Subject: Six-axis palletising robot arm, 1,500 a year

We build and rent out palletising cells for bottlers, feed mills and parcel depots. We want a robot arm of our own specification, and expect to take 1,500 a year.

The arm lifts 180 kg, gripper included, and reaches 2.9 m from its vertical axis to the centre of its wrist. The load's centre of mass may lie 200 mm ahead of the tool flange and 150 mm off its axis. Pallets stand all round the arm, so there must be no dead angle. It must also tip a case onto any side. The three main axes should reach 100°/s, the wrist axes 150°/s, and layers must land within ±0.5 mm of the same place each time.

Our grippers fit a flange to ISO 9409-1-125-6-M10 and need their supply carried along the arm. The control cabinet, 400 V three-phase, is ordered separately.

The arm stands on a concrete floor, and its fixings must stay inside 1.1 m square. Cells move between sites, so a fork-lift with tines of 125 x 50 mm must be able to carry it. Keep the whole, with its floor fixings, under 1,300 kg. Halls are dusty, between 5 and 45 °C, and run three shifts.

If the power fails, the arm must hold its load in any position. If the control fails while the arm is swinging round at full speed and full reach, something solid must still stop it. After a motor change, the cell must run its old program without being taught again.

Price matters, but so does a machine that lasts: we sit in the middle of the market. Your workshop partner is a heavy machine builder. It has a single gantry mill for large work, which takes pieces up to about 1.5 m, so please bear that in mind.

**Design reasoning**

**What the load asks of each axis**

The load's centre lies 415 mm ahead of the wrist centre (215 to the flange, 200 beyond) and 150 mm aside, so its lever there is √(415² + 150²) = 441 mm. The load weighs 180 × 9.81 = 1,766 N. Motors run at 4,500 rpm.

| Axis | Must hold | Drive, rated | Motor and ratio | Speed |
|---|---|---|---|---|
| A1 | no weight | 6.0 kN m | 36 N m, 218 | 123°/s |
| A2 | 9.7 kN m (estimate) | 7.1 kN m | 36 N m, 234 | 115°/s |
| A3 | about 3.9 kN m | 5.0 kN m | 36 N m, 241 | 112°/s |
| A4, A5 | about 0.8 kN m | 1.4 kN m | 12 N m, 149 and 156 | 179, 172°/s |
| A6 | 0.26 kN m | 0.65 kN m | 7 N m, 123 | 219°/s |

On A3 the load gives 1,766 N × 1.64 m = 2.9 kN m, and the weight of forearm and wrist adds about 1.0 (estimate). Only A2 is short.

**Design decisions**

1. **Six axes in series.** A gantry covering a 2.9 m radius needs a frame 5.8 m square, in the way of the trucks. A four-axis arm with parallel links keeps the tool level, but cannot tip a case. The links are 350 out, 1,355 up and 1,200 forward with a 41 drop. A2 leans to 85°, so the reach is 350 + 1,355 × sin 85° + √(1,200² + 41²) = 2,901 mm. As A2 stops 5° short of level, a link of 1,350 would miss the 2.9 m by 4 mm.

2. **Oil and gas carry half of A2's load.** A cylinder between the column's tail and a horn on the link pulls the link back. The bore is 56 and the rod 36, so the oil acts on 1,445 mm². At 195 bar that is 28 kN, on a lever of 198 mm: 5.5 kN m. The drive keeps 4.2 of its 9.7 kN m. A steel spring with an equally flat pull stores about 14 kJ, which takes some 70 kg of wire and a metre of deflection. Two 0.8 l accumulators do it with 9 kg.

3. **The cylinder's pivot stands out from the column.** A fast stroke in a hot hall may reach 280 bar (estimate), or 40.5 kN. It acts 47 mm from the column's face: 1.9 kN m. Two M12 bolts clamp the pin's 84 mm collar with 140 kN, and it lifts at 2.0 kN m. The margin is thin, and at 300 bar the moment is 2.04 kN m, so the collar lifts. It needs a wider collar or stronger bolts before release; that the shank pressed into the column could carry the load alone isn't shown. At 300 bar the barrel's 60 mm bore, away from its oil ports, sees 30 × (36² + 30²)/(36² − 30²) = 166 MPa, against 355 for its steel. The edge of a port sees up to three times that, about 500 MPa, so the barrel must be made thicker there and reckoned for the pressure's swings.

4. **A stop that moves, so A1 can pass a full turn.** A fixed stop takes its own width and the dog's out of the circle. Here the dog pushes a block along a curved channel, which gives 370°. The swinging arm carries about 8.8 kJ (estimate). A honeycomb core of 34 x 76 mm crushes at 65 MPa, so at 168 kN, over 54 mm: 9.1 kJ. A rubber block with that stroke would peak at 326 kN and throw the arm back. The core is renewed after one hit.

5. **Cables go through the middle of A1.** Its reducer is hollow, with an 80 mm sleeve, and the motor stands beside the axis and drives it by gears. A loop round the outside would have to follow 370°. Two 46 mm conduits go on from the column: one through the hollow link for the motors, one outside for the gripper.

6. **Wrist motors sit behind the elbow.** Two 11 kg motors at the wrist centre would add 2 × 11 × 9.81 × 2.55 = 550 N m to A2. Behind A3 they balance the forearm instead. Each drives a 32 x 2 tube on splines. By estimate the tube whirls above 6,000 rpm; a solid 32 bar would below 5,000, too close to the motor's 4,500. The smaller A6 motor sits on the back of the wrist, on the axis, and its shaft runs inside that of A5.

7. **Iron for the frame, aluminium for the forearm.** Base, column, link, wrist body and swivel housing are ductile iron, which is over twice as stiff as aluminium. Arm housing, wrist housing, gear case and the wrist's covers are aluminium A356, to spare A2 and A3. Wrist body and swivel housing hang out there too, but are slim where the load passes, so they stay iron. All are sand-cast: at 1,500 a year the cores for ducts, motor pockets and gear rooms are affordable, and metal moulds this large are not. The four large castings have walls from 10 mm (arm) to 15 mm (base).

8. **The link is too long for the gantry.** It measures about 1.7 m. The foundry rough-bores it, and our partner is to grind its faces and seats. No grinder for 1.7 m is named yet; if he has none, a contract shop must finish the link.

9. **Four floor plates.** One plate 1 m square and 25 thick weighs 196 kg and would use up the whole mass limit. Four corner plates weigh about 42 kg together and take twelve M20 anchors.

10. **Zero is found with a gauge.** On A1 to A5 a sprung pin drops into a notch of the next link; A6 has two line marks.

**Bought parts**

Six servo motors with resolver and holding brake, in three sizes; six cycloidal reducers with their own main bearings, chosen for low backlash; mitre gears, bearings, seals, accumulators, conduits, plugs and the crush core.

**Making**

- Castings: base, column and arm milled on the gantry, the small ones on smaller machines; reducer pilots ground in the iron ones, holes drilled in jigs. The link goes by its own route.
- Plates and sheet: laser-cut; the stop dog is plasma-cut and milled.
- Gears: turned, hobbed, case-hardened, ground in the bore.
- Cylinder: eye and manifold welded to the barrel, bore honed afterwards.
- Wrist housing: turned, so its central seats share one axis.

**Assembly and service**

1. Press the sleeve into the base and drop in the stop block. Join column, A1 reducer and base.
2. Pin and bolt the base to the loose floor plates, drill the floor through them, set the anchors.
3. Fit stop cover, boxes and A1 motor.
4. Lift on the link with its A2 reducer, then add the A2 motor. Pin on the counterbalance with the link upright.
5. Join the arm, with its A3 drive, to the link from the elbow recess.
6. Build the wrist on a bench and screw it to the arm. Slide in the two long shafts from behind, then the rear motors. Plug in the A6 motor through the hatch.
7. Fit swivel housing, A5 and A6 reducers and flange.
8. Lay the cables, fill with oil, charge the counterbalance, set the zeros.

The rear motors come out without opening the wrist.

**Check against the brief**

The design changes named above and below are not yet in the model: it still has the pivot's 84 mm collar with M12 bolts, the 72 mm barrel, the 20 mm grommet with no air hose, and the 9.1 kJ core.

- 180 kg at the stated offsets: met for the holding torque of every drive; castings and reducer bearings under moving load are to be tested.
- Reach 2.9 m: met, 2,901 mm.
- No dead angle: met, 370°.
- Tipping a case: met; A5 bends ±125°, and it takes 90°.
- Speeds: met, 112°/s at least on the main axes and 172°/s on the wrist.
- ±0.5 mm: to be tested.
- Tool flange: met; circle 125 with eleven M10 threads, pin hole 10 H7, centring bore 80 H7.
- Gripper supply: met for electricity, up to a clamp behind the flange. Missed for air, which has no line. The conduit's loop also keeps A4 from using all of its ±350°. An air hose must go in beside the gripper's lead, and the lead's hole in the column must be widened for it, as the 20 mm grommet there leaves only 8 mm beside the 12 mm lead; whether the way through A1 has room as well is to be tried.
- 400 V cabinet: met; the arm's plugs are on the base.
- Fixings inside 1.1 m: met, 996 mm. The anchors' hold in the buyer's concrete is still to be reckoned.
- Fork-lift: met on size, pockets 155 x 76; balance to be tested.
- Under 1,300 kg: met, about 1,150 kg.
- Dust, 5 to 45 °C, three shifts: to be tested, once the lives of reducers and bearings are worked out. Feed dust can explode: the buyer must say whether any hall is an explosion zone, as the motors aren't listed for one.
- Holding without power: met; A2's brake holds 60 × 234 = 14 kN m against 9.7.
- Emergency stop of A1: missed, as a failed control may leave the motor pushing; to be tested with the drive cut. The motor's peak of 14 kN m would add 14 × 54/282 = 2.7 kJ, and the core has only 3 % to spare. The core's usable stroke is a handbook value, so a sample of the first lot is crushed. Before release the core must be made to take 8.8 + 2.7 = 11.5 kJ and a tenth more, as the 8.8 is an estimate: at least 12.7 kJ, with A1's 370° kept, and dog, tower and arm must be reckoned for its higher force. At the same stroke and 65 MPa it would be 34 × 12.7/9.1 = 47 mm wide, and the channel has 40; so a longer core and channel, or a stronger honeycomb, has to be worked out.
- Old program after a motor change: to be tested; A6's marks are read by eye, and if that proves too coarse, A6 needs a pin and notch as well.
- Price: not costed.
- 1,500 a year: missed with one gantry. Base, column and arm make 4,500 large castings for it, and even round the clock 8,760 / 4,500 leaves 1.9 hours for each, too little for work on several sides. A second large mill or a contract shop must share them; timing the first castings shows how many.

Three more weak spots: the arm's H7 pilots are closer than the gantry usually holds, so each is gauged. The swivel housing may hide a void in its A6 flange, so the first castings are sectioned. The stop cover is reamed together with its base, so the two stay a pair.

design.py (build123d, millimetres) builds the pieces and their assembly, and ends with product, the parts list, where each made piece names the folder of its shop programs. Its other words: bodies: what moves as one, the first standing still; joins: how the copies of a body hold; joints: a tree, each at 0 in the pose drawn; loops: pins that close a linkage; couples: gears, screws, belts and cables; followers: pushed along until they touch; springs: their two ends; cables: drawn only; order: each copy with the way it comes from, and how far; show: about six seconds of the product at work; stands: false if it is held, hung or bolted down; mounted: what a wall, door or bench holds; pushed: stays until it is moved on; yearly: how many are made in a year; spec: the ratings, loads, sizes and flows of such a product; drives: what moves each axis; tools: tool points with their payload; tolerances: datums, sizes and fits that matter, by piece. Part 1 of 5:

FILE: design.py
"""Six-axis palletising robot: 180 kg at 2.9 m, with a hydropneumatic counterbalance and an in-line wrist.

Column, link, arm and wrist castings are drawn as seen from the side: X forward, Y up, Z toward the link's side.
Round pieces have their axis on Z.
"""
from collections import namedtuple
from functools import cache
from math import acos, asin, atan2, cos, degrees, hypot, pi, radians, sin, sqrt, tan

from build123d import *


# ---------------------------------------------------------------- Axes and pose
A2_OUT, A2_UP, LINK_L, A4_DROP, FOREARM_L, FLANGE_L = 350, 675, 1355, 41, 1200, 215
POSE = {"A1": -170, "A2": 3.5, "A3": 14.5, "A4": 90, "A5": -90, "A6": 0}  # zero: link upright, forearm level
RANGE = {"A1": (-185, 185), "A2": (-50, 85), "A3": (-210, 65), "A4": (-350, 350), "A5": (-125, 125), "A6": (-350, 350)}
PAYLOAD_KG = 180

# ---------------------------------------------------------------- Shop sizes
DRAFT, LEAD, PRESS, SLIP = 1.5, 0.5, 0.03, 0.04  # draft in degrees; lead-in; interference and play on the diameter
RIM_BREAK = 1  # the chamfer along a cast or laser-cut outline, which wanders; milled outlines are broken by the lead-in
SNUG, PILOT_PLAY = 0.01, 0.12  # k5 in a bearing; more play on a pilot that need not centre closely
PITCH = {3: 0.5, 4: 0.7, 5: 0.8, 6: 1, 8: 1.25, 10: 1.5, 12: 1.75, 16: 2, 20: 2.5, 24: 3}  # ISO 261
CLEAR = {3: 3.4, 4: 4.5, 5: 5.5, 6: 6.6, 8: 9, 10: 11, 12: 13.5, 16: 17.5, 20: 22, 24: 25}
CAP_HEAD = {3: (5.5, 2.5), 4: (7, 3), 5: (8.5, 4), 6: (10, 5), 8: (13, 6), 10: (16, 8), 12: (18, 10), 16: (24, 14)}  # ISO 4762
HEX_HEAD = {24: (36, 15)}  # ISO 4017
KEY = {12: (4, 4, 2.5, 1.8), 19: (6, 6, 3.5, 2.8), 30: (8, 7, 4, 3.3), 32: (10, 8, 5, 3.3)}  # DIN 6885: b, h, t1, t2
# ISO 15 bearings: bore, outside, width
BEARING = {"6001": (12, 28, 8), "6004": (20, 42, 12), "6006": (30, 55, 13), "61906": (30, 47, 9), "61910": (50, 72, 12),
           "5009": (45, 75, 40), "5010": (50, 80, 40), "HK1210": (12, 16, 10), "HK1212": (12, 18, 12)}
ROLLER_BEARINGS, THRUST_WASHER = ("5009", "5010"), (12, 24, 1.5)  # the washer: ISO 6525
SEAL = {"sleeve": (90, 110, 12), "input": (50, 72, 8), "trunnion": (45, 62, 7), "A6": (25, 47, 7), "pinion": (20, 30, 7), "rod": (36, 46, 8)}  # DIN 3760, ISO 5597
FLIP, UP, ALONG = Rot(180, 0, 0), Rot(-90, 0, 0), Rot(0, 90, 0)  # Z turned over, onto Y, onto X
CENTRE = [(0, 0)]


# ---------------------------------------------------------------- Patterns and features
def polar(r, angle):
    return r * cos(radians(angle)), r * sin(radians(angle))


def ring(pcd, count, start=0):
    return [polar(pcd / 2, start + 360 * k / count) for k in range(count)]


def groups(pcd, middles, count, step):
    """A bolt circle whose holes stand in groups about the given angles."""
    return [polar(pcd / 2, a + step * (k - (count - 1) / 2)) for a in middles for k in range(count)]


def corners(x, y):
    return [(x, y), (-x, y), (-x, -y), (x, -y)]


def paired(points):
    return [(x, side * y) for x, y in points for side in (1, -1)]


def spot(frame, x=0, y=0, z=0):
    return [round(v, 4) for v in (frame * Pos(x, y, z)).position]


def way(frame, x=0, y=0, z=0):
    return [round(v, 7) for v in ((frame * Pos(x, y, z)).position - frame.position).normalized()]


Bore = namedtuple("Bore", "at along d depth thread pitch thread_depth reamed countersink", defaults=(0, 0, 0, False, 0))


def drilled(points, z, sense, d, depth, frame=Pos(), reamed=False):
    """Holes that start at height z of the frame and run along its Z (sense 1) or against it (-1)."""
    return [Bore(spot(frame, *p, z), way(frame, z=sense), d, depth, reamed=reamed) for p in points]


def tapped(points, z, sense, m, depth, frame=Pos(), pitch=None):
    pitch = pitch or PITCH[m]
    core = round(m - pitch + 0.01, 1)
    return [Bore(spot(frame, *p, z), way(frame, z=sense), core, depth + 2.5 * pitch, m, pitch, depth) for p in points]


def countersunk(bores):
    """Holes that stay open to the hand have their mouths broken."""
    return [b._replace(countersink=(b.thread or b.d) + 2 * LEAD) for b in bores]


def broken(profile):
    """The corners of a profile; a third number at a corner is a chamfer."""
    points = []
    for before, here, after in zip(profile[-1:] + profile, profile, profile[1:] + profile[:1]):
        corner = Vector(here[:2])
        ends = [corner + (Vector(p[:2]) - corner).normalized() * here[2] for p in (before, after)] if here[2:] else [corner]
        points += [(p.X, p.Y) for p in ends]
    return points


def turned(profile, angle=360):
    """A profile of (radius, z) revolved about Z."""
    return Solid.revolve(Face(Wire.make_polygon([(r, 0, z) for r, z in broken(profile)])), angle, Axis.Z)


def rod(d, z0, z1):
    return turned([(0, z0), (d / 2, z0), (d / 2, z1), (0, z1)])


def sleeve(bore, d, z0, z1, lead=LEAD):
    return [(bore / 2, z0, lead), (d / 2, z0, lead), (d / 2, z1, lead), (bore / 2, z1, lead)]


def slab(x, y, z):
    return Pos(x[0], y[0], z[0]) * Solid.make_box(x[1] - x[0], y[1] - y[0], z[1] - z[0])


def cut(*shapes):
    add(list(shapes), mode=Mode.SUBTRACT)


def drill(bores):
    """Cuts holes, each with its drill point, into the part that is being built."""
    tools = []
    for b in bores:
        mouth = [(b.thread / 2, -1), (b.thread / 2, b.thread_depth), (b.d / 2, b.thread_depth)] if b.thread else [(b.d / 2, -1)]
        if b.countersink:
            mouth[:1] = [(b.countersink / 2, -1), (b.countersink / 2, 0), (b.countersink / 2 - LEAD, LEAD)]
        tools.append(Plane(b.at, z_dir=b.along).location * turned([(0, -1), *mouth, (b.d / 2, b.depth), (0, b.depth + 0.3 * b.d)]))
    cut(*tools)


Seat = namedtuple("Seat", "frame d depth lead", defaults=(LEAD,))  # a machined round, sunk from its frame against Z


def sink(seats):
    tools = []
    for s in seats:
        r = s.d / 2
        mouth = [(r, -s.lead), (r + s.lead, 0)] if s.lead else [(r, 0)]
        tools.append(s.frame * turned([(0, -s.depth), (r, -s.depth), *mouth, (0, 0)]))
    cut(*tools)


def facing(frame, d, height):
    """A spot face at the frame: all that stands on it, to that height, is cut away."""
    return Seat(frame * Pos(0, 0, height), d, height, 0)


Rim = namedtuple("Rim", "frame d start span", defaults=(0, 360))  # the round edge of a face that looks along its frame's Z


def break_rims(rims):
    for s in rims:
        r = s.d / 2
        cut(s.frame * Rot(0, 0, s.start) * turned([(r - 2 * RIM_BREAK, RIM_BREAK), (r + RIM_BREAK, -2 * RIM_BREAK), (r + RIM_BREAK, RIM_BREAK)], s.span))


def belt(circles, z=0, inset=0):
    """The outline that wraps circles (x, y, r) counter-clockwise; a negative r is a hollow curve."""
    circles = [(x, y, r - inset) for x, y, r in circles]
    if len(circles) == 1:
        return Face(Wire.make_circle(circles[0][2], Plane((*circles[0][:2], z))))
    spans = list(zip(circles, circles[1:] + circles[:1]))
    normals = [atan2(b[1] - a[1], b[0] - a[0]) - acos((a[2] - b[2]) / hypot(b[0] - a[0], b[1] - a[1])) for a, b in spans]
    edges = []
    for k, (a, b) in enumerate(spans):
        start, end = normals[k - 1], normals[k]
        turn = (end - start) % (2 * pi) - (2 * pi if a[2] < 0 else 0)
        points = [(c[0] + c[2] * cos(t), c[1] + c[2] * sin(t), z) for c, t in ((a, start), (a, start + turn / 2), (a, end), (b, end))]
        edges += [Edge.make_three_point_arc(*points[:3]), Edge.make_line(*points[2:])]
    return Face(Wire(edges))


def pad(circles, z0, z1, inset=0, draft=DRAFT):
    """A belt outline drawn from z0 to z1, narrowing by the draft."""
    ends = belt(circles, z0, inset), belt(circles, z1, inset + abs(z1 - z0) * tan(radians(draft)))
    return Solid.make_loft([e.outer_wire() for e in ends], ruled=True) if draft else Solid.extrude(ends[0], (0, 0, z1 - z0))


def bevelled_pad(circles, z0, z1, face, draft=0):
    """A cast pad whose bevel reaches under the level at which it is faced, so that no square edge is left."""
    knee = face - RIM_BREAK
    return pad(circles, z0, knee, draft=draft) + pad(circles, knee, z1, (knee - z0) * tan(radians(draft)), 45)


def oblong(x0, x1, y0, y1, r):
    return [(x1 - r, y1 - r, r), (x0 + r, y1 - r, r), (x0 + r, y0 + r, r), (x1 - r, y0 + r, r)]


def boss(d, z0, z1, draft=3):
    """A cast boss of diameter d at its top, z1."""
    return turned([(0, z0), (d / 2 + abs(z1 - z0) * tan(radians(draft)), z0), (d / 2, z1), (0, z1)])


def groove(floor, z0, z1, mouth):
    return turned([(floor, z0), (mouth, z0), (mouth, z1), (floor, z1)])


NOTCH_DEPTH, NOTCH_L, RELIEF_R = 1.5, 24, 1.5


def relief(floor, z0, z1, mouth):
    """A groove with round corners, behind a thread that bears a changing load."""
    return Solid.revolve(Plane.XZ * belt(oblong(floor, mouth + RELIEF_R, z0, z1, RELIEF_R)), 360, Axis.Z)


def notch(frame):
    """A 90 degree groove along the frame's X, sunk against its Z."""
    half = NOTCH_DEPTH / sqrt(2)
    return frame * Rot(45, 0, 0) * slab((-NOTCH_L / 2, NOTCH_L / 2), (-half, half), (-half, half))


def key_place(d, z):
    """Where a key lies in a shaft along Z: on its +X side."""
    return Pos(d / 2 - KEY[d][2], 0, z) * ALONG


@cache
def make_key(d, length):
    with BuildPart() as part:
        with BuildSketch():
            SlotOverall(length, KEY[d][0])
        extrude(amount=KEY[d][1])
    return part.part


def hub_keyway(d, z0, z1):
    return slab((0, d / 2 + KEY[d][3]), (-KEY[d][0] / 2, KEY[d][0] / 2), (z0, z1))


# ---------------------------------------------------------------- Gear teeth
PRESSURE_ANGLE, BACKLASH = radians(20), 0.12
Gear = namedtuple("Gear", "module teeth z0 z1")


def tooth_gap(module, teeth, backlash=BACKLASH):
    """The gap between two involute teeth, centred on X."""
    pitch_r = module * teeth / 2
    base_r, root_r = pitch_r * cos(PRESSURE_ANGLE), pitch_r - 1.25 * module
    form_r = hypot(base_r, pitch_r * sin(PRESSURE_ANGLE) - module / sin(PRESSURE_ANGLE))
    flank = []
    for r in (form_r, pitch_r, pitch_r + 1.1 * module):
        roll = acos(base_r / r)
        angle = (pi * module / 2 + backlash) / (2 * pitch_r) + tan(roll) - roll - tan(PRESSURE_ANGLE) + PRESSURE_ANGLE
        flank.append((r * cos(angle), r * sin(angle)))
    with BuildSketch() as gap:
        with BuildLine():
            ThreePointArc((root_r, 0), (0.78 * root_r + 0.22 * flank[0][0], 0.75 * flank[0][1]), flank[0])
            ThreePointArc(*flank)
            Line(flank[-1], (pitch_r + 1.5 * module, 0))
            mirror(about=Plane.XZ)
        make_face()
    return gap.face()


def rim(gear):
    """The two outer corners of a gear's blank."""
    return [(gear.module * (gear.teeth + 2) / 2, z) for z in (gear.z0, gear.z1)]


def hob(gear):
    gap = Solid.extrude(Pos(0, 0, gear.z0) * tooth_gap(gear.module, gear.teeth), (0, 0, gear.z1 - gear.z0))
    cut(*[Rot(0, 0, 360 * (k + 0.5) / gear.teeth) * gap for k in range(gear.teeth)])


SPLINE, SPLINE_NECK, SPLINE_BORE = Gear(1, 17, 0, 12), 14, 15.5  # short teeth on a neck: the hub on them can tilt half a degree


def spline_at(z):
    return SPLINE._replace(z0=z, z1=z + SPLINE.z1)


def spline_end(z, shoulder):
    """The start of a shaft's profile: the spline's blank at its lower end, and the neck up to the shoulder."""
    tip, heel = rim(spline_at(z))
    return [(0, z), (*tip, 1), heel, (SPLINE_NECK / 2, heel[1]), (SPLINE_NECK / 2, shoulder)]


def spline_bore():
    """The outline that is broached for the spline; the backlash comes off the shaft's teeth."""
    pitch_r, flank = SPLINE.module * SPLINE.teeth / 2, []
    for r in (pitch_r + k * SPLINE.module for k in (-1, -0.4, 0, 0.6, 1.2)):
        roll = acos(min(pitch_r * cos(PRESSURE_ANGLE) / r, 1))
        flank.append((r, degrees(pi / (2 * SPLINE.teeth) + tan(PRESSURE_ANGLE) - PRESSURE_ANGLE - tan(roll) + roll)))
    tooth = [(r, -a) for r, a in flank] + flank[::-1]
    return [polar(r, a + 360 * k / SPLINE.teeth) for k in range(SPLINE.teeth) for r, a in tooth]


# ---------------------------------------------------------------- Reducers (bought): sizes inside
# Z = 0 is the back of the case's flange; the carrier's output face lies at -height.
Reducer = namedtuple("Reducer", "flange_d flange_t body_d back height carrier_d pilot_d input_d case_m case_holes out_m out_holes ratio")
QUARTERS = (45, 135, 225, 315)
REDUCER = {
    "A1": Reducer(488, 80, 400, 8, 123, 340, 200, 120, 16, ring(452, 18, 10), 16, ring(290, 18), 69),
    "A2": Reducer(392, 60, 328, 8, 115, 298, 160, 50, 12, ring(360, 24, 7.5), 12, ring(272, 24, 7.5), 234),
    "A3": Reducer(358, 24, 276, 68, 55, 246, 120, 50, 10, groups(334, QUARTERS, 6, 8), 10, ring(212, 30), 241),
    "A4": Reducer(240, 35, 200, 8, 70, 184, 100, 50, 8, groups(220, QUARTERS, 5, 11), 8, ring(160, 20), 43),
    "A5": Reducer(224, 20, 180, 12, 62, 164, 110, 36, 8, groups(203, QUARTERS, 4, 12), 8, groups(146, [0], 9, 14) + groups(146, (119, 241), 2, 14), 45),
    "A6": Reducer(190, 18, 156, 8, 50, 140, 70, 24, 6, ring(174, 16, 11.25), 8, ring(102, 12, 15), 123),
}
PILOT_H, FACE_CORD, SPIDER_T, CARRIER_PROUD = 4, 2.5, 5, 5
A1_TOP, A2_FACE, A3_FACE, A4_FACE, A5_FACE, A6_FACE = 351, 130, 103, -311, -120, 148
MOUNT = {"A1": Pos(0, 0, A1_TOP), "A2": Pos(0, 0, A2_FACE), "A3": Pos(0, 0, A3_FACE) * FLIP,
         "A4": Pos(0, 0, A4_FACE) * FLIP, "A5": Pos(0, 0, A5_FACE) * FLIP, "A6": Pos(0, 0, A6_FACE) * FLIP}
A1_NOTCH = (20, 42, 38)  # deep, wide, high
A1_OIL_WAY, OIL_WAY_D = [(0, -90)], 9  # down through the carrier to the base's drain
A3_LOBE, A3_WAIST_D = (50, 152, 10), 330  # a lobe round each group of screws: degrees wide, inner radius, height; the flange between lobes
CAP_SCREWS = ring(203, 4)
CENTRE_GEAR_SCREWS, CENTRE_GEAR_Z = ring(140, 8), 19
A4_GEAR_SCREWS, A4_GEAR_Z = ring(60, 6), 15
INPUT = {
    "A1": [(48, -115), (60, -115), (60, 9), (85, 9), (85, CENTRE_GEAR_Z), (55, CENTRE_GEAR_Z), (55, 26, LEAD), (48, 26)],
    "A2": [(0, -137), (25, -137, 1.5), (25, 9), (0, 9)],
    "A3": [(0, -47), (25, -47), (25, 145, 1.5), (0, 145)],
    "A4": [(19, -62), (25, -62), (25, 9), (38, 9), (38, A4_GEAR_Z), (22, A4_GEAR_Z), (22, 21, LEAD), (19, 21)],
    "A5": [(0, -90), (15, -90, LEAD), (15, -70), (18, -70), (18, 13), (0, 13)],
    "A6": [(0, -42), (12, -42), (12, 22), (6, 22), (6, 37, LEAD), (0, 37)],
}
INPUT_BORES = {"A1": tapped(CENTRE_GEAR_SCREWS, CENTRE_GEAR_Z, -1, 6, 10), "A4": tapped(A4_GEAR_SCREWS, A4_GEAR_Z, -1, 5, 7)}
CASE_BORES = {"A5": tapped(CAP_SCREWS, 0, -1, 5, 12)}

# Zeroing: in this pose the pin of each cartridge, pushed out by a dial gauge, drops into a notch of the next link; A6 has two line marks
ZERO_POSE = {"A1": -20, "A2": -30, "A3": 35, "A4": 0, "A5": -90, "A6": 0}
GAUGE_REACH, WRIST_GAUGE_REACH, GAUGE_THREAD_L = 41, 29, 8  # from a cartridge's seat to its track; the pin rests 1 short of it
GAUGE_ANGLE, GAUGE_Z = {"A1": 138, "A2": -106, "A3": -98, "A4": -81}, {"A1": 317.5, "A2": 102, "A3": 116}
EAR_STOCK, EAR_FLAT = 4, 11  # what is milled off a cast ear; how far that flat runs on past the cartridge
TRACK = {axis: Rot(0, 0, GAUGE_ANGLE[axis]) * Pos(REDUCER[axis].flange_d / 2, 0, z) * ALONG for axis, z in GAUGE_Z.items()}  # on the reducers' cases
TRACK["A4"] = Rot(0, 0, GAUGE_ANGLE["A4"]) * Pos(96, 0, A4_FACE + REDUCER["A4"].height - CARRIER_PROUD)
TRACK["A6"] = Pos(REDUCER["A6"].body_d / 2, 0, A6_FACE + REDUCER["A6"].height - CARRIER_PROUD) * ALONG


def gauge_ear(axis, foot, top, half):
    """A cast ear, 24 thick and drafted from its foot, with stock on its outer face."""
    r = REDUCER[axis].flange_d / 2 + GAUGE_REACH + EAR_STOCK + abs(GAUGE_Z[axis] - foot) * tan(radians(DRAFT)) - 12
    return Rot(0, 0, GAUGE_ANGLE[axis]) * pad([(r, half, 12), (r, -half, 12)], foot, top)


def gauge_flat(cartridge, half):
    """The outline that is milled past an ear to seat its cartridge, in one set-up with the reducer's pilot."""
    return [(*spot(cartridge, 0, across, out)[:2], r) for out, across, r in oblong(0, 24, -half - 20, half + 20, 9)]


def gauge_bore(frame, depth):
    return [b._replace(depth=depth) for b in tapped(CENTRE, 0, -1, 8, GAUGE_THREAD_L + 3, frame)]


def out_face(axis):
    """The frame of the face that the carrier is screwed to, with Z toward the reducer."""
    return MOUNT[axis] * Pos(0, 0, -REDUCER[axis].height)


def carrier_bores(axis):
    r = REDUCER[axis]
    return tapped(r.out_holes, -r.height, 1, r.out_m, min(1.9 * r.out_m, 0.22 * (r.height + r.back)))


def stack(r):
    """Inside a reducer: the width of a bearing or disc, where the first bearing starts, its bore's radius, the cranks' circle and size."""
    length = r.height + r.back - SPIDER_T - 1
    width = round(0.125 * length)
    journal = r.carrier_d / 2 - width
    return width, round(0.34 * length) - r.height, journal, journal + r.input_d / 2, round(0.3 * (journal - r.input_d / 2))


def make_reducer_case(axis):
    r = REDUCER[axis]
    bore, body, mouth = r.carrier_d / 2 + 0.5, (r.body_d - SLIP) / 2, CARRIER_PROUD - r.height
    with BuildPart() as part:
        add(turned([(bore, mouth), (body, mouth, 1), (body, -r.flange_t), (r.flange_d / 2, -r.flange_t, 1),
                    (r.flange_d / 2, 0, 1), (body, 0), (body, r.back, 1), (bore, r.back)]))
        with BuildSketch(Plane.XY.offset(r.back)):  # the spider that carries the input shaft
            Circle(bore + 1)
            Circle((r.input_d + SLIP) / 2, mode=Mode.SUBTRACT)
            with PolarLocations((bore + r.input_d / 2) / 2, 6):
                Circle(0.28 * (bore - r.input_d / 2), mode=Mode.SUBTRACT)
        extrude(amount=-SPIDER_T)
        if axis == "A1":
            with Locations((0, 0, -r.flange_t)), PolarLocations(r.flange_d / 2, len(r.case_holes)):
                Box(2 * A1_NOTCH[0], A1_NOTCH[1], 2 * A1_NOTCH[2], mode=Mode.SUBTRACT)
        if axis == "A3":
            span, inner, height = A3_LOBE
            top = -r.flange_t - height
            lobe = turned([(inner, -r.flange_t + 1), (inner, top), (r.flange_d / 2, top, 1), (r.flange_d / 2, -r.flange_t + 1)], span)
            waist = turned(sleeve(A3_WAIST_D, r.flange_d + 4, top, 1), 90 - span)
            add([Rot(0, 0, a - span / 2) * lobe for a in QUARTERS])
            cut(*[Rot(0, 0, a + span / 2) * waist for a in QUARTERS], *[Pos(p) * rod(CAP_HEAD[r.case_m][0] + 2, top, -r.flange_t) for p in r.case_holes])
        if axis in TRACK:
            cut(notch(MOUNT[axis].inverse() * Rot(0, 0, -ZERO_POSE[axis] if axis == "A1" else ZERO_POSE[axis]) * TRACK[axis]))
        if axis in ("A1", "A2", "A3"):
            cut(turned([(body + 1.5, 0), (body + 1.5, -2), (body + 4.7, -2), (body + 4.7, 0)]))  # O-ring groove
        drill(drilled(r.case_holes, 0, -1, CLEAR[r.case_m], r.flange_t) + CASE_BORES.get(axis, []))
    return part.part


def make_reducer_carrier(axis):
    r = REDUCER[axis]
    width, z, journal, circle, crank_d = stack(r)
    bore, pilot, rim, seat = (r.input_d + SLIP) / 2, (r.pilot_d - SLIP) / 2, r.carrier_d / 2, journal - SLIP / 2
    with BuildPart() as part:
        add(turned([(bore, -r.height - PILOT_H), (pilot, -r.height - PILOT_H, 1), (pilot, -r.height), (rim, -r.height, 1),
                    (rim, z - SLIP), (seat, z - SLIP), (seat, z + width), (bore, z + width)]))
        add([Pos(p) * rod(1.6 * crank_d, z + width, z + 3 * width) for p in ring(circle, 3, 60)])
        add(turned([(bore, z + 3 * width), (seat, z + 3 * width), (seat, z + 4 * width + SLIP), (seat + width / 3, z + 4 * width + SLIP),
                    (seat + width / 3, z + 4 * width + 2), (bore, z + 4 * width + 2)]))
        cut(*[Pos(p) * rod(crank_d, z + 1, r.back) for p in ring(circle, 3)])
        drill(carrier_bores(axis))
        if axis == "A1":
            drill(drilled(A1_OIL_WAY, z + width, -1, OIL_WAY_D, r.height))
    return part.part


def make_main_bearing(axis):
    r = REDUCER[axis]
    width, _, journal, _, _ = stack(r)
    return turned(sleeve(2 * journal, r.carrier_d + 1, 0, width, 1))


LOBES, THROW = 29, 1.5


def make_cycloid_disc(axis):
    """Lobed disc; the case's ring pins are left out"""
    r = REDUCER[axis]
    width, _, _, circle, crank_d = stack(r)
    with BuildPart() as part:
        with BuildSketch():
            with BuildLine():
                Spline(*[polar(r.carrier_d / 2 - THROW * (2 + (-1) ** k), 180 * k / LOBES) for k in range(2 * LOBES)], periodic=True)
            make_face()
            Circle(r.input_d / 2 + 2 * THROW, mode=Mode.SUBTRACT)
            with Locations(ring(circle, 3)):
                Circle(0.75 * crank_d, mode=Mode.SUBTRACT)
            with Locations(ring(circle, 3, 60)):
                Circle(0.8 * crank_d + THROW + 0.5, mode=Mode.SUBTRACT)
        extrude(amount=width - 1)
    return part.part


def make_crankshaft(axis):
    """Two eccentrics half a turn apart, and the planet wheel of the first stage."""
    r = REDUCER[axis]
    width, z, _, circle, crank_d = stack(r)
    with BuildPart() as part:
        add(rod(crank_d, z + 1, r.back - SPIDER_T - 2))
        add([Pos(side * THROW, 0) * rod(1.5 * crank_d, z + k * width + 0.5, z + (k + 1) * width - 0.5) for k, side in ((1, 1), (2, -1))])
        add(rod(circle - r.input_d - 0.6, z + 4 * width + 3, r.back - SPIDER_T - 2))
    return part.part


def make_reducer_input(axis):
    r = REDUCER[axis]
    with BuildPart() as part:
        add(turned(INPUT[axis]))
        add([Pos(0, 0, z) * make_ring(r.input_d - 2, r.input_d + 8, 1.5) for z in (r.back - SPIDER_T - 1.5 - SLIP, r.back + SLIP)])  # collars
        if axis in INPUT_BORES:
            drill(INPUT_BORES[axis])
        elif axis in MOTOR_FACE:
            m, socket = MOTOR["main"], MOUNT[axis].inverse() * MOTOR_FACE[axis]
            cut(socket * rod(m.shaft_d, -m.shaft_l - 2, 0), socket * hub_keyway(m.shaft_d, -m.shaft_l - 2, 0))
        elif axis == "A5":
            g = MITRE["large"]
            add(MOUNT[axis].inverse() * key_place(g.bore, g.key_z) * make_key(g.bore, g.key_l))
        else:
            cut(MOUNT[axis].inverse() * A6_MITRE * shaft_flat())
    return part.part


# ---------------------------------------------------------------- Servo motors (bought), shaft toward -Z
# Flanges: IEC 60072 FF215 on the main motors and FF115 on A6; the 110 pilot on a 145 circle of the servo trade on A4 and A5.
# Power and resolver plugs differ in size, so neither goes into the other's socket
Plug = namedtuple("Plug", "thread pitch d length")
MAIN_PLUG, WRIST_PLUG, RESOLVER_PLUG = Plug(40, 1.5, 46, 70), Plug(23, 1, 28, 48), Plug(17, 1, 22, 42)
Motor = namedtuple("Motor", "side flange_t stator_l brake_l cap_side cap_l pilot_d pcd screw shaft_d shaft_l collar rotor_d plug kg")
MOTOR = {"main": Motor(190, 18, 150, 50, 150, 76, 180, 215, 12, 32, 58, 6, 112, MAIN_PLUG, 25),
         "wrist": Motor(125, 14, 140, 56, 125, 44, 110, 145, 8, 19, 40, 6, 68, WRIST_PLUG, 11),
         "A6": Motor(105, 14, 115, 45, 80, 35, 95, 115, 8, 19, 40, 12, 56, WRIST_PLUG, 7)}
MOTOR_PILOT_H, SOCKET_L, SOCKET_SETBACK, PLUG_ROOM = 3, 10, 20, 9
FRONT_SHIELD_L, REAR_SHIELD_L = 40, 13
A2_WALL, A3_MOTOR_Z = -15, -50
MOTOR_FACE = {"A2": Pos(0, 0, A2_WALL) * FLIP * Rot(0, 0, 180), "A3": Pos(0, 0, A3_MOTOR_Z) * FLIP}


def motor_section(m, side):
    """A square whose corners are notched for the screws."""
    notch = m.pcd / sqrt(8) - CAP_HEAD[m.screw][0] / 2 - 2
    with BuildSketch() as section:
        RectangleRounded(side, side, 8 if side == m.side else side / 3)
        with Locations(corners(notch + 30, notch + 30)):
            RectangleRounded(60, 60, 9, mode=Mode.SUBTRACT)
    return section.sketch


def motor_seam(m, side, z):
    """The joint round the housing at an end shield."""
    with BuildSketch(Plane.XY.offset(z)) as seam:
        Rectangle(side + 2, side + 2)
        add(motor_section(m, side).scale(1 - 2 / side), mode=Mode.SUBTRACT)
    return seam.sketch


def sockets(m):
    """Power and resolver socket, each with its plug; they face the motor's rear."""
    row = Pos((m.side + m.plug.d) / 2 + PLUG_ROOM, 0, m.stator_l - SOCKET_SETBACK)
    return {"power": (row * Pos(0, -RESOLVER_PLUG.d / 2 - PLUG_ROOM), m.plug), "resolver": (row * Pos(0, m.plug.d / 2 + PLUG_ROOM), RESOLVER_PLUG)}


def motor_bores(size, frame, depth):
    return tapped(ring(MOTOR[size].pcd, 4, 45), 0, -1, MOTOR[size].screw, depth, frame)


def make_motor_stator(size):
    m = MOTOR[size]
    half, top = (m.plug.d + RESOLVER_PLUG.d) / 2 + PLUG_ROOM, m.stator_l - SOCKET_SETBACK
    with BuildPart() as part:
        with BuildSketch():
            Rectangle(m.side, m.side)
            Circle(m.pcd / 2 + 1.25 * m.screw, mode=Mode.INTERSECT)
        extrude(amount=m.flange_t)
        extrude(motor_section(m, m.side), m.stator_l)
        chamfer(part.edges().group_by(Axis.Z)[-1], 1)
        extrude(motor_seam(m, m.side, FRONT_SHIELD_L), 1, mode=Mode.SUBTRACT)
        add(rod(m.pilot_d - SLIP, -MOTOR_PILOT_H, 0))
        add(pad(oblong(m.side / 2 - 10, m.side / 2 + PLUG_ROOM + m.plug.d, -half, half, 9), top - m.plug.d - 4, top, draft=0))
        add([at * rod(plug.thread, 0, SOCKET_L) for at, plug in sockets(m).values()])
        cut(rod(m.shaft_d + 6 + SLIP, -MOTOR_PILOT_H, m.stator_l), rod(m.rotor_d + 2, m.flange_t, m.stator_l))
        drill(drilled(ring(m.pcd, 4, 45), 0, 1, CLEAR[m.screw], m.flange_t))
    return part.part


def make_motor_rotor(size):
    m = MOTOR[size]
    journal, end = m.shaft_d / 2 + 3, m.stator_l + m.brake_l + 20
    with BuildPart() as part:
        add([rod(2 * journal, -m.collar, end), rod(m.rotor_d, m.flange_t + 0.2, m.stator_l - 0.2)])
        if size == "wrist":
            add(turned([*spline_end(-m.shaft_l, -m.collar), (0, -m.collar)]))
            hob(spline_at(-m.shaft_l))
        else:
            add(turned([(0, -m.shaft_l), (m.shaft_d / 2, -m.shaft_l, 1), (m.shaft_d / 2, -m.collar), (0, -m.collar)]))
            add(key_place(m.shaft_d, -m.shaft_l / 2 - 6) * make_key(m.shaft_d, m.shaft_l - 18))
    return part.part


def make_motor_brake(size):
    m = MOTOR[size]
    with BuildPart() as part:
        extrude(Pos(0, 0, m.stator_l) * motor_section(m, m.side), m.brake_l)
        chamfer(part.edges().group_by(Axis.Z)[-1], 1)
        cut(rod(m.shaft_d + 6 + SLIP, m.stator_l, m.stator_l + m.brake_l))
    return part.part


def make_motor_resolver(size):
    m = MOTOR[size]
    z = m.stator_l + m.brake_l
    with BuildPart() as part:
        extrude(Pos(0, 0, z) * motor_section(m, m.cap_side), m.cap_l)
        chamfer(part.edges().group_by(Axis.Z)[-1], 2)
        extrude(motor_seam(m, m.cap_side, z + m.cap_l - REAR_SHIELD_L), 1, mode=Mode.SUBTRACT)
        add([Pos(*p, z + m.cap_l) * make_cap_screw(4, 8) for p in ring(m.cap_side - 6, 4, 30)])
        add(boss(44, z + m.cap_l, z + m.cap_l + (20 if size == "wrist" else 3)))  # cap over the shaft's end
        cut(rod(m.shaft_d + 7, z, z + 22))
    return part.part


def make_motor_plug(plug):
    bore, r, nut = plug.thread / 2, plug.d / 2, SOCKET_L + 8
    return turned([(bore, 0), (r, 0, 1), (r, nut, 1), (r - 2, nut), (r - 2, plug.length - 10), (r - 5, plug.length), (0, plug.length), (0, SOCKET_L), (bore, SOCKET_L)])


# ---------------------------------------------------------------- Standard parts
def hexagon(across, z0, z1):
    with BuildPart() as part:
        with BuildSketch(Plane.XY.offset(z0)):
            RegularPolygon(across / 2, 6, major_radius=False)
        extrude(amount=z1 - z0)
    return part.part


@cache
def make_cap_screw(m, length):
    head, key = CAP_HEAD[m]
    with BuildPart() as part:
        add(turned([(0, -length), (m / 2, -length, 0.5), (m / 2, 0), (head / 2, 0), (head / 2, m, m / 10), (0, m)]))
        cut(hexagon(key, 0.45 * m, m))
    return part.part


def make_set_screw(m, length):
    with BuildPart() as part:
        add(turned([(0, -length), (m / 2, -length, 0.6), (m / 2, 0), (0, 0)]))
        cut(hexagon(m / 2, -0.65 * m, 0))
    return part.part


def make_lock_nut():
    """ISO 10511 M4."""
    with BuildPart() as part:
        add([hexagon(7, 0, 3.2), turned([(0, 3.2), (3.3, 3.2), (2.8, 5), (0, 5)])])
        cut(rod(4, 0, 5))
    return part.part


def make_hex_bolt(m, length):
    with BuildPart() as part:
        add(turned([(0, -length), (m / 2, -length, 0.6), (m / 2, 0), (0, 0)]))
        add(hexagon(HEX_HEAD[m][0], 0, HEX_HEAD[m][1]))
    return part.part


def make_ring(bore, d, width):
    return turned([(bore / 2, 0), (d / 2, 0), (d / 2, width), (bore / 2, width)])


def make_back_up_ring(bore, d):
    """Split on the slant, so that it winds into its groove."""
    with BuildPart() as part:
        add(make_ring(bore, d, BACK_UP_T))
        with Locations(Pos(0, 0, BACK_UP_T / 2) * Rot(BACK_UP_SLANT, 0, 0)):
            Box(d, 4 * BACK_UP_T, BACK_UP_SLIT, align=(Align.MIN, Align.CENTER, Align.CENTER), mode=Mode.SUBTRACT)
    return part.part


def raceway(size):
    """The radius of a bearing's track, and of its balls or rollers."""
    bore, d, _ = BEARING[size]
    return (bore + d) / 4, 0.15 * (d - bore)


def make_cage(size, play=0):
    """The balls or rollers in their cage, as one ring"""
    (track, r), width = raceway(size), BEARING[size][2]
    if size in ROLLER_BEARINGS:
        return turned(sleeve(2 * (track - r - play), 2 * (track + r + play), 4 - play, width - 4 + play))
    with BuildPart() as part:
        with Locations((0, 0, width / 2)):
            Torus(track, r + play)
    return part.part


def make_inner_ring(size):
    (bore, _, width), (track, r) = BEARING[size], raceway(size)
    with BuildPart() as part:
        add(turned([(bore / 2, 0, 0.3), (track - 0.6 * r, 0), (track - 0.6 * r, width), (bore / 2, width, 0.3)]))
        cut(make_cage(size, 0.01))
    return part.part


def make_outer_ring(size):
    (_, d, width), (track, r) = BEARING[size], raceway(size)
    with BuildPart() as part:
        add(turned([(track + 0.6 * r, 0), (d / 2, 0, 0.3), (d / 2, width, 0.3), (track + 0.6 * r, width)]))
        cut(make_cage(size, 0.01))
    return part.part


NEEDLES = {"HK1210": (1.5, 22, 0.5), "HK1212": (2, 17, 1)}  # their diameter and number; the cup's wall


def make_needle_bearing_cup(size):
    (bore, d, width), (needle, _, wall) = BEARING[size], NEEDLES[size]
    with BuildPart() as part, Locations((0, 0, width / 2)):
        Cylinder(d / 2, width)
        fillet(part.edges().filter_by(GeomType.CIRCLE), 0.4)
        Cylinder(d / 2 - wall, width - 2 * wall, mode=Mode.SUBTRACT)
        Cylinder(bore / 2 + 0.2 * needle, width, mode=Mode.SUBTRACT)
    return part.part


def make_needle_bearing_needles(size):
    (bore, _, width), (needle, count, wall) = BEARING[size], NEEDLES[size]
    track, room = (bore + needle) / 2, width - 2 * wall
    with BuildPart() as part, Locations((0, 0, width / 2)):
        Cylinder(track + 0.25 * needle, room - 0.2)
        Cylinder(track - 0.2 * needle, room, mode=Mode.SUBTRACT)
        with PolarLocations(track, count):
            Cylinder(needle / 2 - 0.01, room - 0.4 * needle - 0.6)
    return part.part


def make_lip_seal(size):
    bore, d, width = SEAL[size]
    return turned([(bore / 2 + 1, 0), (d / 2, 0), (d / 2, width, 0.5), (d / 2 - 1.6, width), (d / 2 - 1.6, 2.5), (bore / 2 + 2.2, 2.5),
                   (bore / 2 + 1.8, width - 1), (bore / 2, width - 1), (bore / 2, width - 2.5)])


def make_o_ring(bore, cord):
    with BuildPart() as part:
        Torus((bore + cord) / 2, cord / 2)
    return part.part


CIRCLIP = {12: (11.5, 1, 1.1), 20: (19, 1.2, 1.3)}  # DIN 471: groove, ring's thickness, groove's width
CIRCLIP_LUGS = {12: (3.3, 1.8, 1.7, 3.4, 3.3), 20: (4, 2.6, 2, 4, 3.6)}


def make_circlip(d):
    inner, (lug, back, hole, wide, gap) = CIRCLIP[d][0] / 2, CIRCLIP_LUGS[d]
    across = (gap + wide) / 2
    with BuildPart() as part:
        with BuildSketch() as flat:
            with Locations((0, 0.2 * back)):
                Circle(inner + 0.8 * back)
            with Locations((-across, -0.6 * inner), (across, -0.6 * inner)):
                Rectangle(wide, inner + lug, align=(Align.CENTER, Align.MAX))
            Circle(inner + lug, mode=Mode.INTERSECT)
            Circle(inner, mode=Mode.SUBTRACT)
            Rectangle(gap, inner + 2 * lug, align=(Align.CENTER, Align.MAX), mode=Mode.SUBTRACT)
            fillet(flat.vertices(), 0.15 * back)
            with Locations([(x, -sqrt((inner + lug - hole) ** 2 - across ** 2)) for x in (-across, across)]):
                Circle(hole / 2, mode=Mode.SUBTRACT)
        extrude(amount=CIRCLIP[d][1])
    return part.part


BORE_CIRCLIP = {28: (29.4, 1.2, 1.3), 80: (83.5, 2.5, 2.65)}  # DIN 472: groove, ring's thickness, groove's width
BORE_CIRCLIP_LUGS = {28: (4.8, 2.9, 2, 5.4), 80: (8.5, 7, 3, 10)}


def bore_circlip_groove(d, z):
    return BORE_CIRCLIP[d][0] / 2, z, z + BORE_CIRCLIP[d][2]


def make_bore_circlip(d):
    outer, (lug, back, hole, gap) = BORE_CIRCLIP[d][0] / 2, BORE_CIRCLIP_LUGS[d]
    reach = outer - lug + hole
    turn = degrees(asin((gap / 2 + hole) / reach))
    with BuildPart() as part:
        with BuildSketch() as flat:
            Circle(outer + back)
            with Locations((0, -0.2 * back)):
                Circle(outer - 0.8 * back, mode=Mode.SUBTRACT)
            with Locations([Rot(0, 0, side * turn) * Pos(-side * gap / 4, -outer) for side in (1, -1)]):
                Rectangle(2 * hole + gap / 2, 2 * lug)
            Circle(outer, mode=Mode.INTERSECT)
            Rectangle(gap, 2 * outer, align=(Align.CENTER, Align.MAX), mode=Mode.SUBTRACT)
            fillet(flat.vertices(), 0.2 * back)
            with Locations([polar(reach, side * turn - 90) for side in (1, -1)]):
                Circle(hole / 2, mode=Mode.SUBTRACT)
        extrude(amount=BORE_CIRCLIP[d][1])
    return part.part


PORT_M, PORT_PITCH, PORT_L = 12, 1.5, 10  # DIN 908 plugs and the fittings of the counterbalance


def port(points, z, sense, depth=PORT_L + 2, frame=Pos()):
    return tapped(points, z, sense, PORT_M, depth, frame, PORT_PITCH)


def make_oil_plug():
    with BuildPart() as part:
        add(turned([(0, -PORT_L), (PORT_M / 2, -PORT_L, 0.6), (PORT_M / 2, 0), (8.5, 0), (8.5, 3, 0.5), (0, 3)]))
        cut(hexagon(6, -4, 3))
    return part.part


def make_fitting(across, d, height, m=PORT_M, length=PORT_L):
    """A screw-in unit: thread, hexagon and round cap."""
    with BuildPart() as part:
        add(turned([(0, -length), (m / 2, -length, 0.6), (m / 2, 0), (d / 2, 0), (d / 2, height, 1), (0, height)]))
        add(hexagon(across, 0, 6))
    return part.part


def make_cartridge(reach):
    with BuildPart() as part:
        add(make_fitting(14, 13, 16, 8, GAUGE_THREAD_L))
        add(turned([(0, 1 - reach), (1, 2 - reach), (1, 6 - reach), (3, 6 - reach), (3, 0), (0, 0)]))  # the sprung pin in its guide
    return part.part


BONDED_SEAL, BONDED_T, BONDED_LIP = {12: (12.7, 14.6, 18), 18: (18.7, 21.3, 26)}, 1.5, 0.2  # by thread: bore, inside and outside of the steel ring
SEALED_STUD_L = 12


def make_bonded_ring(m):
    return make_ring(*BONDED_SEAL[m][1:], BONDED_T)


def make_bonded_lip(m):
    bore, web, _ = (d / 2 for d in BONDED_SEAL[m])
    lower = [(bore, 0.3 * BONDED_T), ((3 * bore + web) / 4, -BONDED_LIP), ((bore + web) / 2, -BONDED_LIP), (web, 0)]
    return turned(lower + [(r, BONDED_T - z) for r, z in lower[::-1]])


EARTH_WASHER, LUG_T, LUG_END = (8.4, 15, 0.8), 1.2, (26, 0, 4.5)  # DIN 6798; where the lead leaves its lug


def earth_bore(frame):
    return tapped(CENTRE, 0, -1, 8, 12, frame)


BUFFER_D, BUFFER_H, STUD_M, STUD_L = 36, 30, 8, 12


def make_buffer(d=BUFFER_D, height=BUFFER_H, m=STUD_M, length=STUD_L):
    return turned([(0, -length), (m / 2, -length, 0.5), (m / 2, 0), (d / 2, 0), (d / 2, height, d / 12), (0, height)])


CONDUIT_D, TUBE_D, CLAMP_FOOT, CLAMP_W = 46, 54, 13, 20
CLAMP_H = CONDUIT_D / 2 + CLAMP_FOOT


def make_conduit_clamp(d=CONDUIT_D):
    """A hinged ring on an M8 stud; the conduit runs along Y."""
    with BuildPart() as part:
        add(Pos(0, 0, d / 2 + CLAMP_FOOT) * UP * turned(sleeve(d + 0.5, d + 11, -CLAMP_W / 2, CLAMP_W / 2, 1.5)))
        add(turned([(0, -STUD_L), (STUD_M / 2, -STUD_L, 0.5), (STUD_M / 2, 0), (8, 0), (8, 10), (0, 10)]))
    return part.part


def make_harness_clamp():
    """A block with a hinged and latched lid, on an M8 stud; the conduit runs along Y."""
    half = CONDUIT_D / 2 + 8
    with BuildPart() as part:
        with BuildSketch(Plane.XZ), Locations((0, CLAMP_H)):
            RectangleRounded(2 * half, 2 * half, 12)
            RectangleRounded(2 * half + 8, 16, 3)  # hinge and latch
            Circle(CONDUIT_D / 2 + 0.25, mode=Mode.SUBTRACT)
        extrude(amount=15, both=True)
        add(turned([(0, -STUD_L), (STUD_M / 2, -STUD_L, 0.5), (STUD_M / 2, 0), (13, 0), (13, 10), (0, 10)]))
    return part.part


HOLDER_H, HOLDER_SWEEP = 53, 70  # the foot needs this circle to be screwed home


def make_conduit_holder():
    """A ball joint in a round housing, on a foot with an M8 stud; the conduit runs along Y."""
    with BuildPart() as part:
        with Locations(Pos(0, 0, HOLDER_H) * UP):
            add(turned(sleeve(CONDUIT_D, 2 * HOLDER_H - 2, -12, 12, 3)))
            Sphere(36)
        add(pad(oblong(-28, 28, -11, 11, 3), 0, 16, draft=0))
        add(turned([(0, -STUD_L), (STUD_M / 2, -STUD_L, 0.5), (STUD_M / 2, 0), (0, 0)]))
        cut(Pos(0, 0, HOLDER_H) * UP * rod(CONDUIT_D + 0.5, -40, 40))
    return part.part


# ---------------------------------------------------------------- Floor plates and base (Z up, connector side toward -X)
PLATE_T, PLATE_SHAPE = 25, [(592, 75, 10), (540, 150, 10), (460, 150, 10), (410, 90, 10), (410, -90, 10), (460, -150, 10), (540, -150, 10), (592, -75, 10)]
ANCHORS, FOOT_BOLTS, FOOT_PIN, FOOT_PIN_D = [(537, 119), (568, 0), (537, -119)], paired([(456, 60)]), [(478, 0)], 20
ANCHOR_HOLE = 25
PLATE_BORES = tapped(FOOT_BOLTS, PLATE_T, -1, 24, PLATE_T + 6) + drilled(FOOT_PIN, PLATE_T, -1, FOOT_PIN_D, PLATE_T + 2, reamed=True)
BASE_W, BASE_CORNER, FOOT_T, FOOT_RELIEF, BASE_WALL, DECK_T = 830, 298, 27, 10, 15, 28
BASE_TOP = A1_TOP - REDUCER["A1"].height
BASE_CONE = [(24, 365, 490), (178, 255, 405), (206, 212, 214)]  # z and the two half axes
FOOT_EDGE = BASE_W / 2 - 15
BASE_FOOT = [(FOOT_EDGE, 235, 15), (FOOT_EDGE, BASE_CORNER, 15), (BASE_CORNER, FOOT_EDGE, 15), (225, FOOT_EDGE, 15)]
BASE_SOLE = [(BASE_CORNER, -FOOT_EDGE, 15), (FOOT_EDGE, -BASE_CORNER, 15), (FOOT_EDGE, -228, 15), (392, -160, -36), (-220, 0, 596),
             (392, 160, -36), (FOOT_EDGE, 228, 15), (FOOT_EDGE, BASE_CORNER, 15), (BASE_CORNER, FOOT_EDGE, 15)]
BASE_FLANK = [(411, 20), (374, 208)]  # y, z
FORK_POCKET = oblong(205, 360, 86, 162, 22)  # y, z
TOWER_W, TOWER_H, TOWER_FOOT_X, TOWER_TOP_X, TOWER_CLEAR_R = 270, 310, -402, -336, 250
TOWER_WINDOW = oblong(-95, 95, 50, 190, 20)
# A1 stop: the dog pushes a block of two steel shoes and a crush core along a channel in the tower's head. At 186 degrees the block meets the
# channel's end, and the core folds to a quarter of its length, which by estimate stops the robot at full reach, load and speed if the drive is cut, but not if the motor still pushes. It is then renewed
STOP_R, STOP_D, STOP_SWING, STOP_FLOOR, STOP_REST, SHOE_SPAN = 282, 40, 20, 222, -5, 60
CORE_L, CORE_W, CORE_H = 72, 34, 76  # the core's middle is level with the dog
DOG_R, DOG_SLOT = 302, (246, 276)
TOWER_HEAD, TOWER_HEAD_Z = [(-170, 156, 12), (-280, 156, 12), (-294, 130, 12), (-294, -130, 12), (-280, -156, 12), (-170, -156, 12)], 204
TOWER_SCREWS = paired([(-320, 45), (-312, 112), (-274, 154)])
TOWER_DOWELS, DOWEL_D, DOWEL_L = paired([(-316, 80)]), 10, 30  # they bring the cover, and A1's zero with it, back to its place
BOX_PLACE = Pos(-507, 0, 205) * Rot(0, -72, 0)  # the connector face: X up its slope, Z outward
BOX_T, BOX_H, BOX_TOP_L, BOX_FLOOR_L, BOX_SIDE, BOX_HOLE = 2.5, 276, 127, 153, (158, 188), 8  # its sides lap over the tower
BOX_SCREWS = [(95, -148), (-95, -166)]  # x, z in the box
TOWER_FACE = Pos(TOWER_FOOT_X, 0, FOOT_RELIEF) * Rot(0, -degrees(atan2(TOWER_H - 6 - FOOT_RELIEF, TOWER_TOP_X - TOWER_FOOT_X)), 0)  # X up its slope
BOX_STRIPS, BOX_STRIP = [(16.5, 0), (291.5, 0)], (15, 8)  # foam strips on that face, under the edges of the box's floor and top
EARTH = Pos(-379, 60, 53)  # inside the connector box
SLEEVE_SEAT, DRAIN_Y, DRAIN_FLOOR = 94, -195, 207
A1_DRAIN, DRAIN_FLAT = Pos(0, DRAIN_Y, 217) * Rot(90, 0, 0), oblong(-56, 56, DRAIN_Y - 24, DRAIN_Y, 9)  # on the deck's rim
BASE_SEATS = ([facing(Pos(0, 0, BASE_TOP), 420, 6), Seat(Pos(0, 0, BASE_TOP), REDUCER["A1"].pilot_d, PILOT_H + 1)]
              + [facing(Rot(0, 0, a) * Pos(*p, FOOT_T), 48, 6) for a in QUARTERS for p in FOOT_BOLTS])
BASE_SEATS_BELOW = [facing(Pos(0, 0, BASE_TOP - DECK_T) * FLIP, 324, 4), Seat(Pos(0, 0, BASE_TOP - DECK_T) * FLIP, SLEEVE_SEAT, DECK_T - PILOT_H, 1.5)]

BASE_BORES = (drilled(REDUCER["A1"].out_holes, BASE_TOP, -1, CLEAR[16], DECK_T + 4) + tapped(TOWER_SCREWS, TOWER_H, -1, 10, 20) + earth_bore(EARTH)
              + port(CENTRE, 0, -1, 13, A1_DRAIN) + drilled(CENTRE, 0, -1, OIL_WAY_D, A1_OIL_WAY[0][1] - DRAIN_Y, A1_DRAIN)
              + drilled(A1_OIL_WAY, BASE_TOP - PILOT_H - 1, -1, OIL_WAY_D + 1, 8) + drilled(TOWER_DOWELS, TOWER_H, -1, DOWEL_D, DOWEL_L / 2 + 2, reamed=True)
              + [b for a in QUARTERS for b in drilled(FOOT_BOLTS, 0, 1, CLEAR[24], FOOT_T + 3, Rot(0, 0, a))]
              + [b for a in QUARTERS for b in countersunk(drilled(FOOT_PIN, FOOT_T + 2, -1, FOOT_PIN_D, FOOT_T + 4, Rot(0, 0, a), True))]
              + [b for s in (1, -1) for b in tapped([(x, -z) for x, z in BOX_SCREWS], s * TOWER_W / 2, -s, 6, 12, BOX_PLACE * UP)])


def make_floor_plate():
    with BuildPart() as part:
        extrude(belt(PLATE_SHAPE), PLATE_T)
        chamfer(part.edges().filter_by(Plane.XY), RIM_BREAK)
        drill(drilled(ANCHORS, 0, 1, ANCHOR_HOLE, PLATE_T) + PLATE_BORES)
    return part.part


def make_anchor():
    """Bonded anchor M20 with its washer and nut."""
    with BuildPart() as part:
        add(turned([(0, 0), (10, 0), (10, PLATE_T), (20, PLATE_T), (20, PLATE_T + 3), (10, PLATE_T + 3), (10, PLATE_T + 32, 1.5), (0, PLATE_T + 32)]))
        add(hexagon(30, PLATE_T + 3, PLATE_T + 19))
    return part.part


def across_x(circles, x0, x1, inset=0):
    """An outline in (y, z), drawn along X."""
    return Plane.YZ.location * pad(circles, x0, x1, inset, 0)


def base_shell(inset):
    """The oval cone with its two flat flanks."""
    with BuildPart() as part:
        for k, (z, a, b) in enumerate(BASE_CONE):
            with BuildSketch(Plane.XY.offset(z - inset * (1, 0.8, 0.6)[k])):
                Ellipse(a - inset * (0.5, 0.6, 3)[k], b - inset * (0.6, 0.7, 3)[k])
        loft(ruled=True)
        with BuildSketch(Plane.YZ):
            Polygon(*[(y - inset, z - inset * (k == 0)) for k, (y, z) in enumerate(BASE_FLANK)],
                    *[(inset - y, z - inset * (k == 1)) for k, (y, z) in enumerate(BASE_FLANK[::-1])], align=None)
        extrude(amount=BASE_W, both=True, mode=Mode.INTERSECT)
        if not inset:
            fillet(part.edges().filter_by(lambda e: e.center().Z > 40 and e.bounding_box().min.Z < 200 and e.bounding_box().size.Y > 0.1), 18)
    return part.part


@cache
def base_skin(stock=0):
    sole = [(side * x, side * y, r) for side in (1, -1) for x, y, r in BASE_SOLE]
    with BuildPart() as tower:
        with BuildSketch(Plane.XZ):
            Polygon((TOWER_FOOT_X, FOOT_RELIEF), (-150, FOOT_RELIEF), (-150, TOWER_H + stock), (TOWER_TOP_X, TOWER_H + stock), (TOWER_TOP_X, TOWER_H - 6), align=None)
        extrude(amount=TOWER_W / 2, both=True)
        add(pad(TOWER_HEAD, TOWER_HEAD_Z, TOWER_H + stock, draft=0))
        cut(rod(2 * TOWER_CLEAR_R, 196, 400), rod(2 * DOG_R + 10, *DOG_SLOT))
    with BuildPart() as part:
        add(pad(sole, FOOT_RELIEF, FOOT_T + 2))
        add([Rot(0, 0, 90 * a) * pad(BASE_FOOT, FOOT_RELIEF + 1, -stock, 1) for a in range(4)])
        add(base_shell(0))
        add(boss(396, 190, BASE_TOP + stock))
        add(tower.part)
    return part.part


def fork_pockets(inset=0):
    return [Rot(0, 0, a) * across_x(FORK_POCKET, -310 + inset * 6, 310 - inset * 6, inset) for a in (0, 180)]


@cache
def base_room(stock=0):
    with BuildPart() as part:
        add(base_shell(BASE_WALL))
        cut(*fork_pockets(-11))
        add(across_x(TOWER_WINDOW, TOWER_FOOT_X - 20, -120))
        cut(EARTH * boss(22, -4, stock))
    return part.part


def stop_channel(play=0.4):
    """The curved groove in which the sliding stop runs."""
    half = STOP_SWING + degrees(asin(SHOE_SPAN / 2 / STOP_R))
    with BuildSketch(Plane.XY.offset(STOP_FLOOR)) as floor:
        SlotArc(Edge.make_circle(STOP_R, start_angle=180 - half, end_angle=180 + half), STOP_D + play)
    return floor.sketch


def make_base():
    with BuildPart() as part:
        add(base_skin())
        cut(base_room())
        cut(*fork_pockets())
        sink(BASE_SEATS + BASE_SEATS_BELOW)
        extrude(stop_channel(), TOWER_H - STOP_FLOOR, dir=(0, 0, 1), mode=Mode.SUBTRACT)
        extrude(belt(DRAIN_FLAT, DRAIN_FLOOR), BASE_TOP - DRAIN_FLOOR, mode=Mode.SUBTRACT)
        drill(BASE_BORES)
    return part.part


# The sleeve's track for the lip seal is smaller than its seat, so it passes the base untouched
SLEEVE_BORE, SLEEVE_TOP, SLEEVE_COLLAR, SLEEVE_SEAT_R, SLEEVE_TRACK_R = 80, 428, BASE_TOP - DECK_T, SLEEVE_SEAT / 2 + PRESS, SEAL["sleeve"][0] / 2
SLEEVE = [(SLEEVE_BORE / 2, SLEEVE_COLLAR - 5, 1.5), (50, SLEEVE_COLLAR - 5, LEAD), (50, SLEEVE_COLLAR), (SLEEVE_SEAT_R, SLEEVE_COLLAR), (SLEEVE_SEAT_R, BASE_TOP - PILOT_H, 1),
          (SLEEVE_TRACK_R, BASE_TOP - PILOT_H), (SLEEVE_TRACK_R, SLEEVE_TOP, 1.5), (SLEEVE_BORE / 2, SLEEVE_TOP, 1.5)]
SLEEVE_RING, SLEEVE_RING_Z = 89.5, SLEEVE_COLLAR + 7
SLEEVE_GROOVE = (SLEEVE_SEAT / 2 - 2, SLEEVE_RING_Z - 1.7, SLEEVE_RING_Z + 1.7)
STOP_L = TOWER_H - STOP_FLOOR - 0.6
SLIDING_STOP = [(0, 0), (STOP_D / 2, 0, 1), (STOP_D / 2, STOP_L, 1), (0, STOP_L)]  # half of this round is a shoe
CORE_SEAT_DEPTH, CORE_SEAT_W = (CORE_L - SHOE_SPAN) / 2, CORE_W + 0.4  # the core's end is bonded into this groove of the shoe
STOP_BLOCK = Rot(0, 0, STOP_REST) * Pos(-sqrt(STOP_R ** 2 - SHOE_SPAN ** 2 / 4), 0, STOP_FLOOR) * Rot(0, 0, 90)
COVER_EAR = [(*spot(TRACK["A1"], 0, y, GAUGE_REACH - back)[:2], r) for y, back, r in ((-10, 23, 12), (-10, 12, 12), (14, -8, -8))]
TOWER_COVER = [*COVER_EAR, (-280, 156, 12), (-325, 122, 12), (-325, -122, 12), (-280, -156, 12), (-210, -156, 12), (0, 0, -249)]
TOWER_COVER_T = 15
DOG_HOLES = [REDUCER["A1"].case_holes[k] for k in (1, 0, -1, -2)]
DOG_SHAPE, DOG_T = [(DOG_R - 18, 0, 18), (264, 38, -20), (0, 0, 246), (*DOG_HOLES[0], 21), (0, 0, -204), (*DOG_HOLES[-1], 21), (0, 0, 246), (264, -38, -20)], 20
DOG_BORES = drilled(DOG_HOLES, 0, 1, CLEAR[16], DOG_T + 1)
TENON_H, TENON_PLAY, TENON_R = 20, 0.1, REDUCER["A1"].flange_d / 2
TENON = oblong(TENON_R - A1_NOTCH[0], TENON_R, -A1_NOTCH[1] / 2, A1_NOTCH[1] / 2, 2)
TENONS = [Rot(0, 0, k * 360 / len(REDUCER["A1"].case_holes)) for k in (-1, 0, 1)]
A1_CARTRIDGE = TRACK["A1"] * Pos(0, 0, GAUGE_REACH)
TOWER_COVER_BORES = gauge_bore(Pos(0, 0, -TOWER_H) * A1_CARTRIDGE, 37) + drilled(TOWER_DOWELS, 0, 1, DOWEL_D, TOWER_COVER_T + 2, reamed=True)


def make_cable_sleeve():
    with BuildPart() as part:
        add(turned(SLEEVE))
        cut(groove(*SLEEVE_GROOVE, SLEEVE_SEAT))
    return part.part


def make_sliding_stop():
    with BuildPart() as part:
        add(turned(SLIDING_STOP))
        split(bisect_by=Plane.YZ, keep=Keep.BOTTOM)
        cut(slab((-CORE_SEAT_DEPTH, 0), (-CORE_SEAT_W / 2, CORE_SEAT_W / 2), (0, STOP_L)))
    return part.part


def make_crush_core():
    return slab((-CORE_L / 2, CORE_L / 2), (-CORE_W / 2, CORE_W / 2), (1, 1 + CORE_H))


def make_stop_cover():
    with BuildPart() as part:
        extrude(belt(TOWER_COVER), TOWER_COVER_T)
        chamfer(part.edges().filter_by(Plane.XY), RIM_BREAK)
        drill(drilled(TOWER_SCREWS, 0, 1, CLEAR[10], TOWER_COVER_T) + TOWER_COVER_BORES)
    return part.part


def make_stop_dog():
    with BuildPart() as part:
        extrude(belt(DOG_SHAPE), DOG_T)
        extrude([at * belt(TENON, DOG_T, TENON_PLAY) for at in TENONS], TENON_H)
        chamfer(part.edges().group_by(Axis.Z)[-1], LEAD)
        drill(DOG_BORES)
    return part.part


BOX_BEND_R, BOX_RELIEF = 2.5, 6
BOX_SETBACK = BOX_BEND_R + BOX_T
FACE_X, FACE_Y = BOX_H / 2 - BOX_SETBACK, TOWER_W / 2 - BOX_BEND_R  # where the flat face ends
SIDE_FLAP, END_FLAP = BOX_H / 2 - BOX_T - 0.2, TOWER_W / 2 - 0.2  # half widths: the flaps meet edge to edge, and the corners are welded shut
POWER_PLUG_AT, POWER_PLUG_CUT, POWER_PLUG_SCREWS = (50, 60), (108, 36), corners(65, 16)  # size 24 B heavy-duty connector
DATA_PLUG_AT, DATA_PLUG_CUT, DATA_PLUG_SCREWS = [(60, -50), (-40, -85)], 24, corners(15, 15)  # data and tool supply
BOX_EARTH, WELD_NUT = Pos(0, -TOWER_W / 2, -70) * UP, (14, 6.5)  # the box's earth screw goes into a nut welded on its side
CONNECTOR_SCREWS = [(x + u, y + v) for (x, y), screws in [(POWER_PLUG_AT, POWER_PLUG_SCREWS), *[(p, DATA_PLUG_SCREWS) for p in DATA_PLUG_AT]]
                    for u, v in screws]
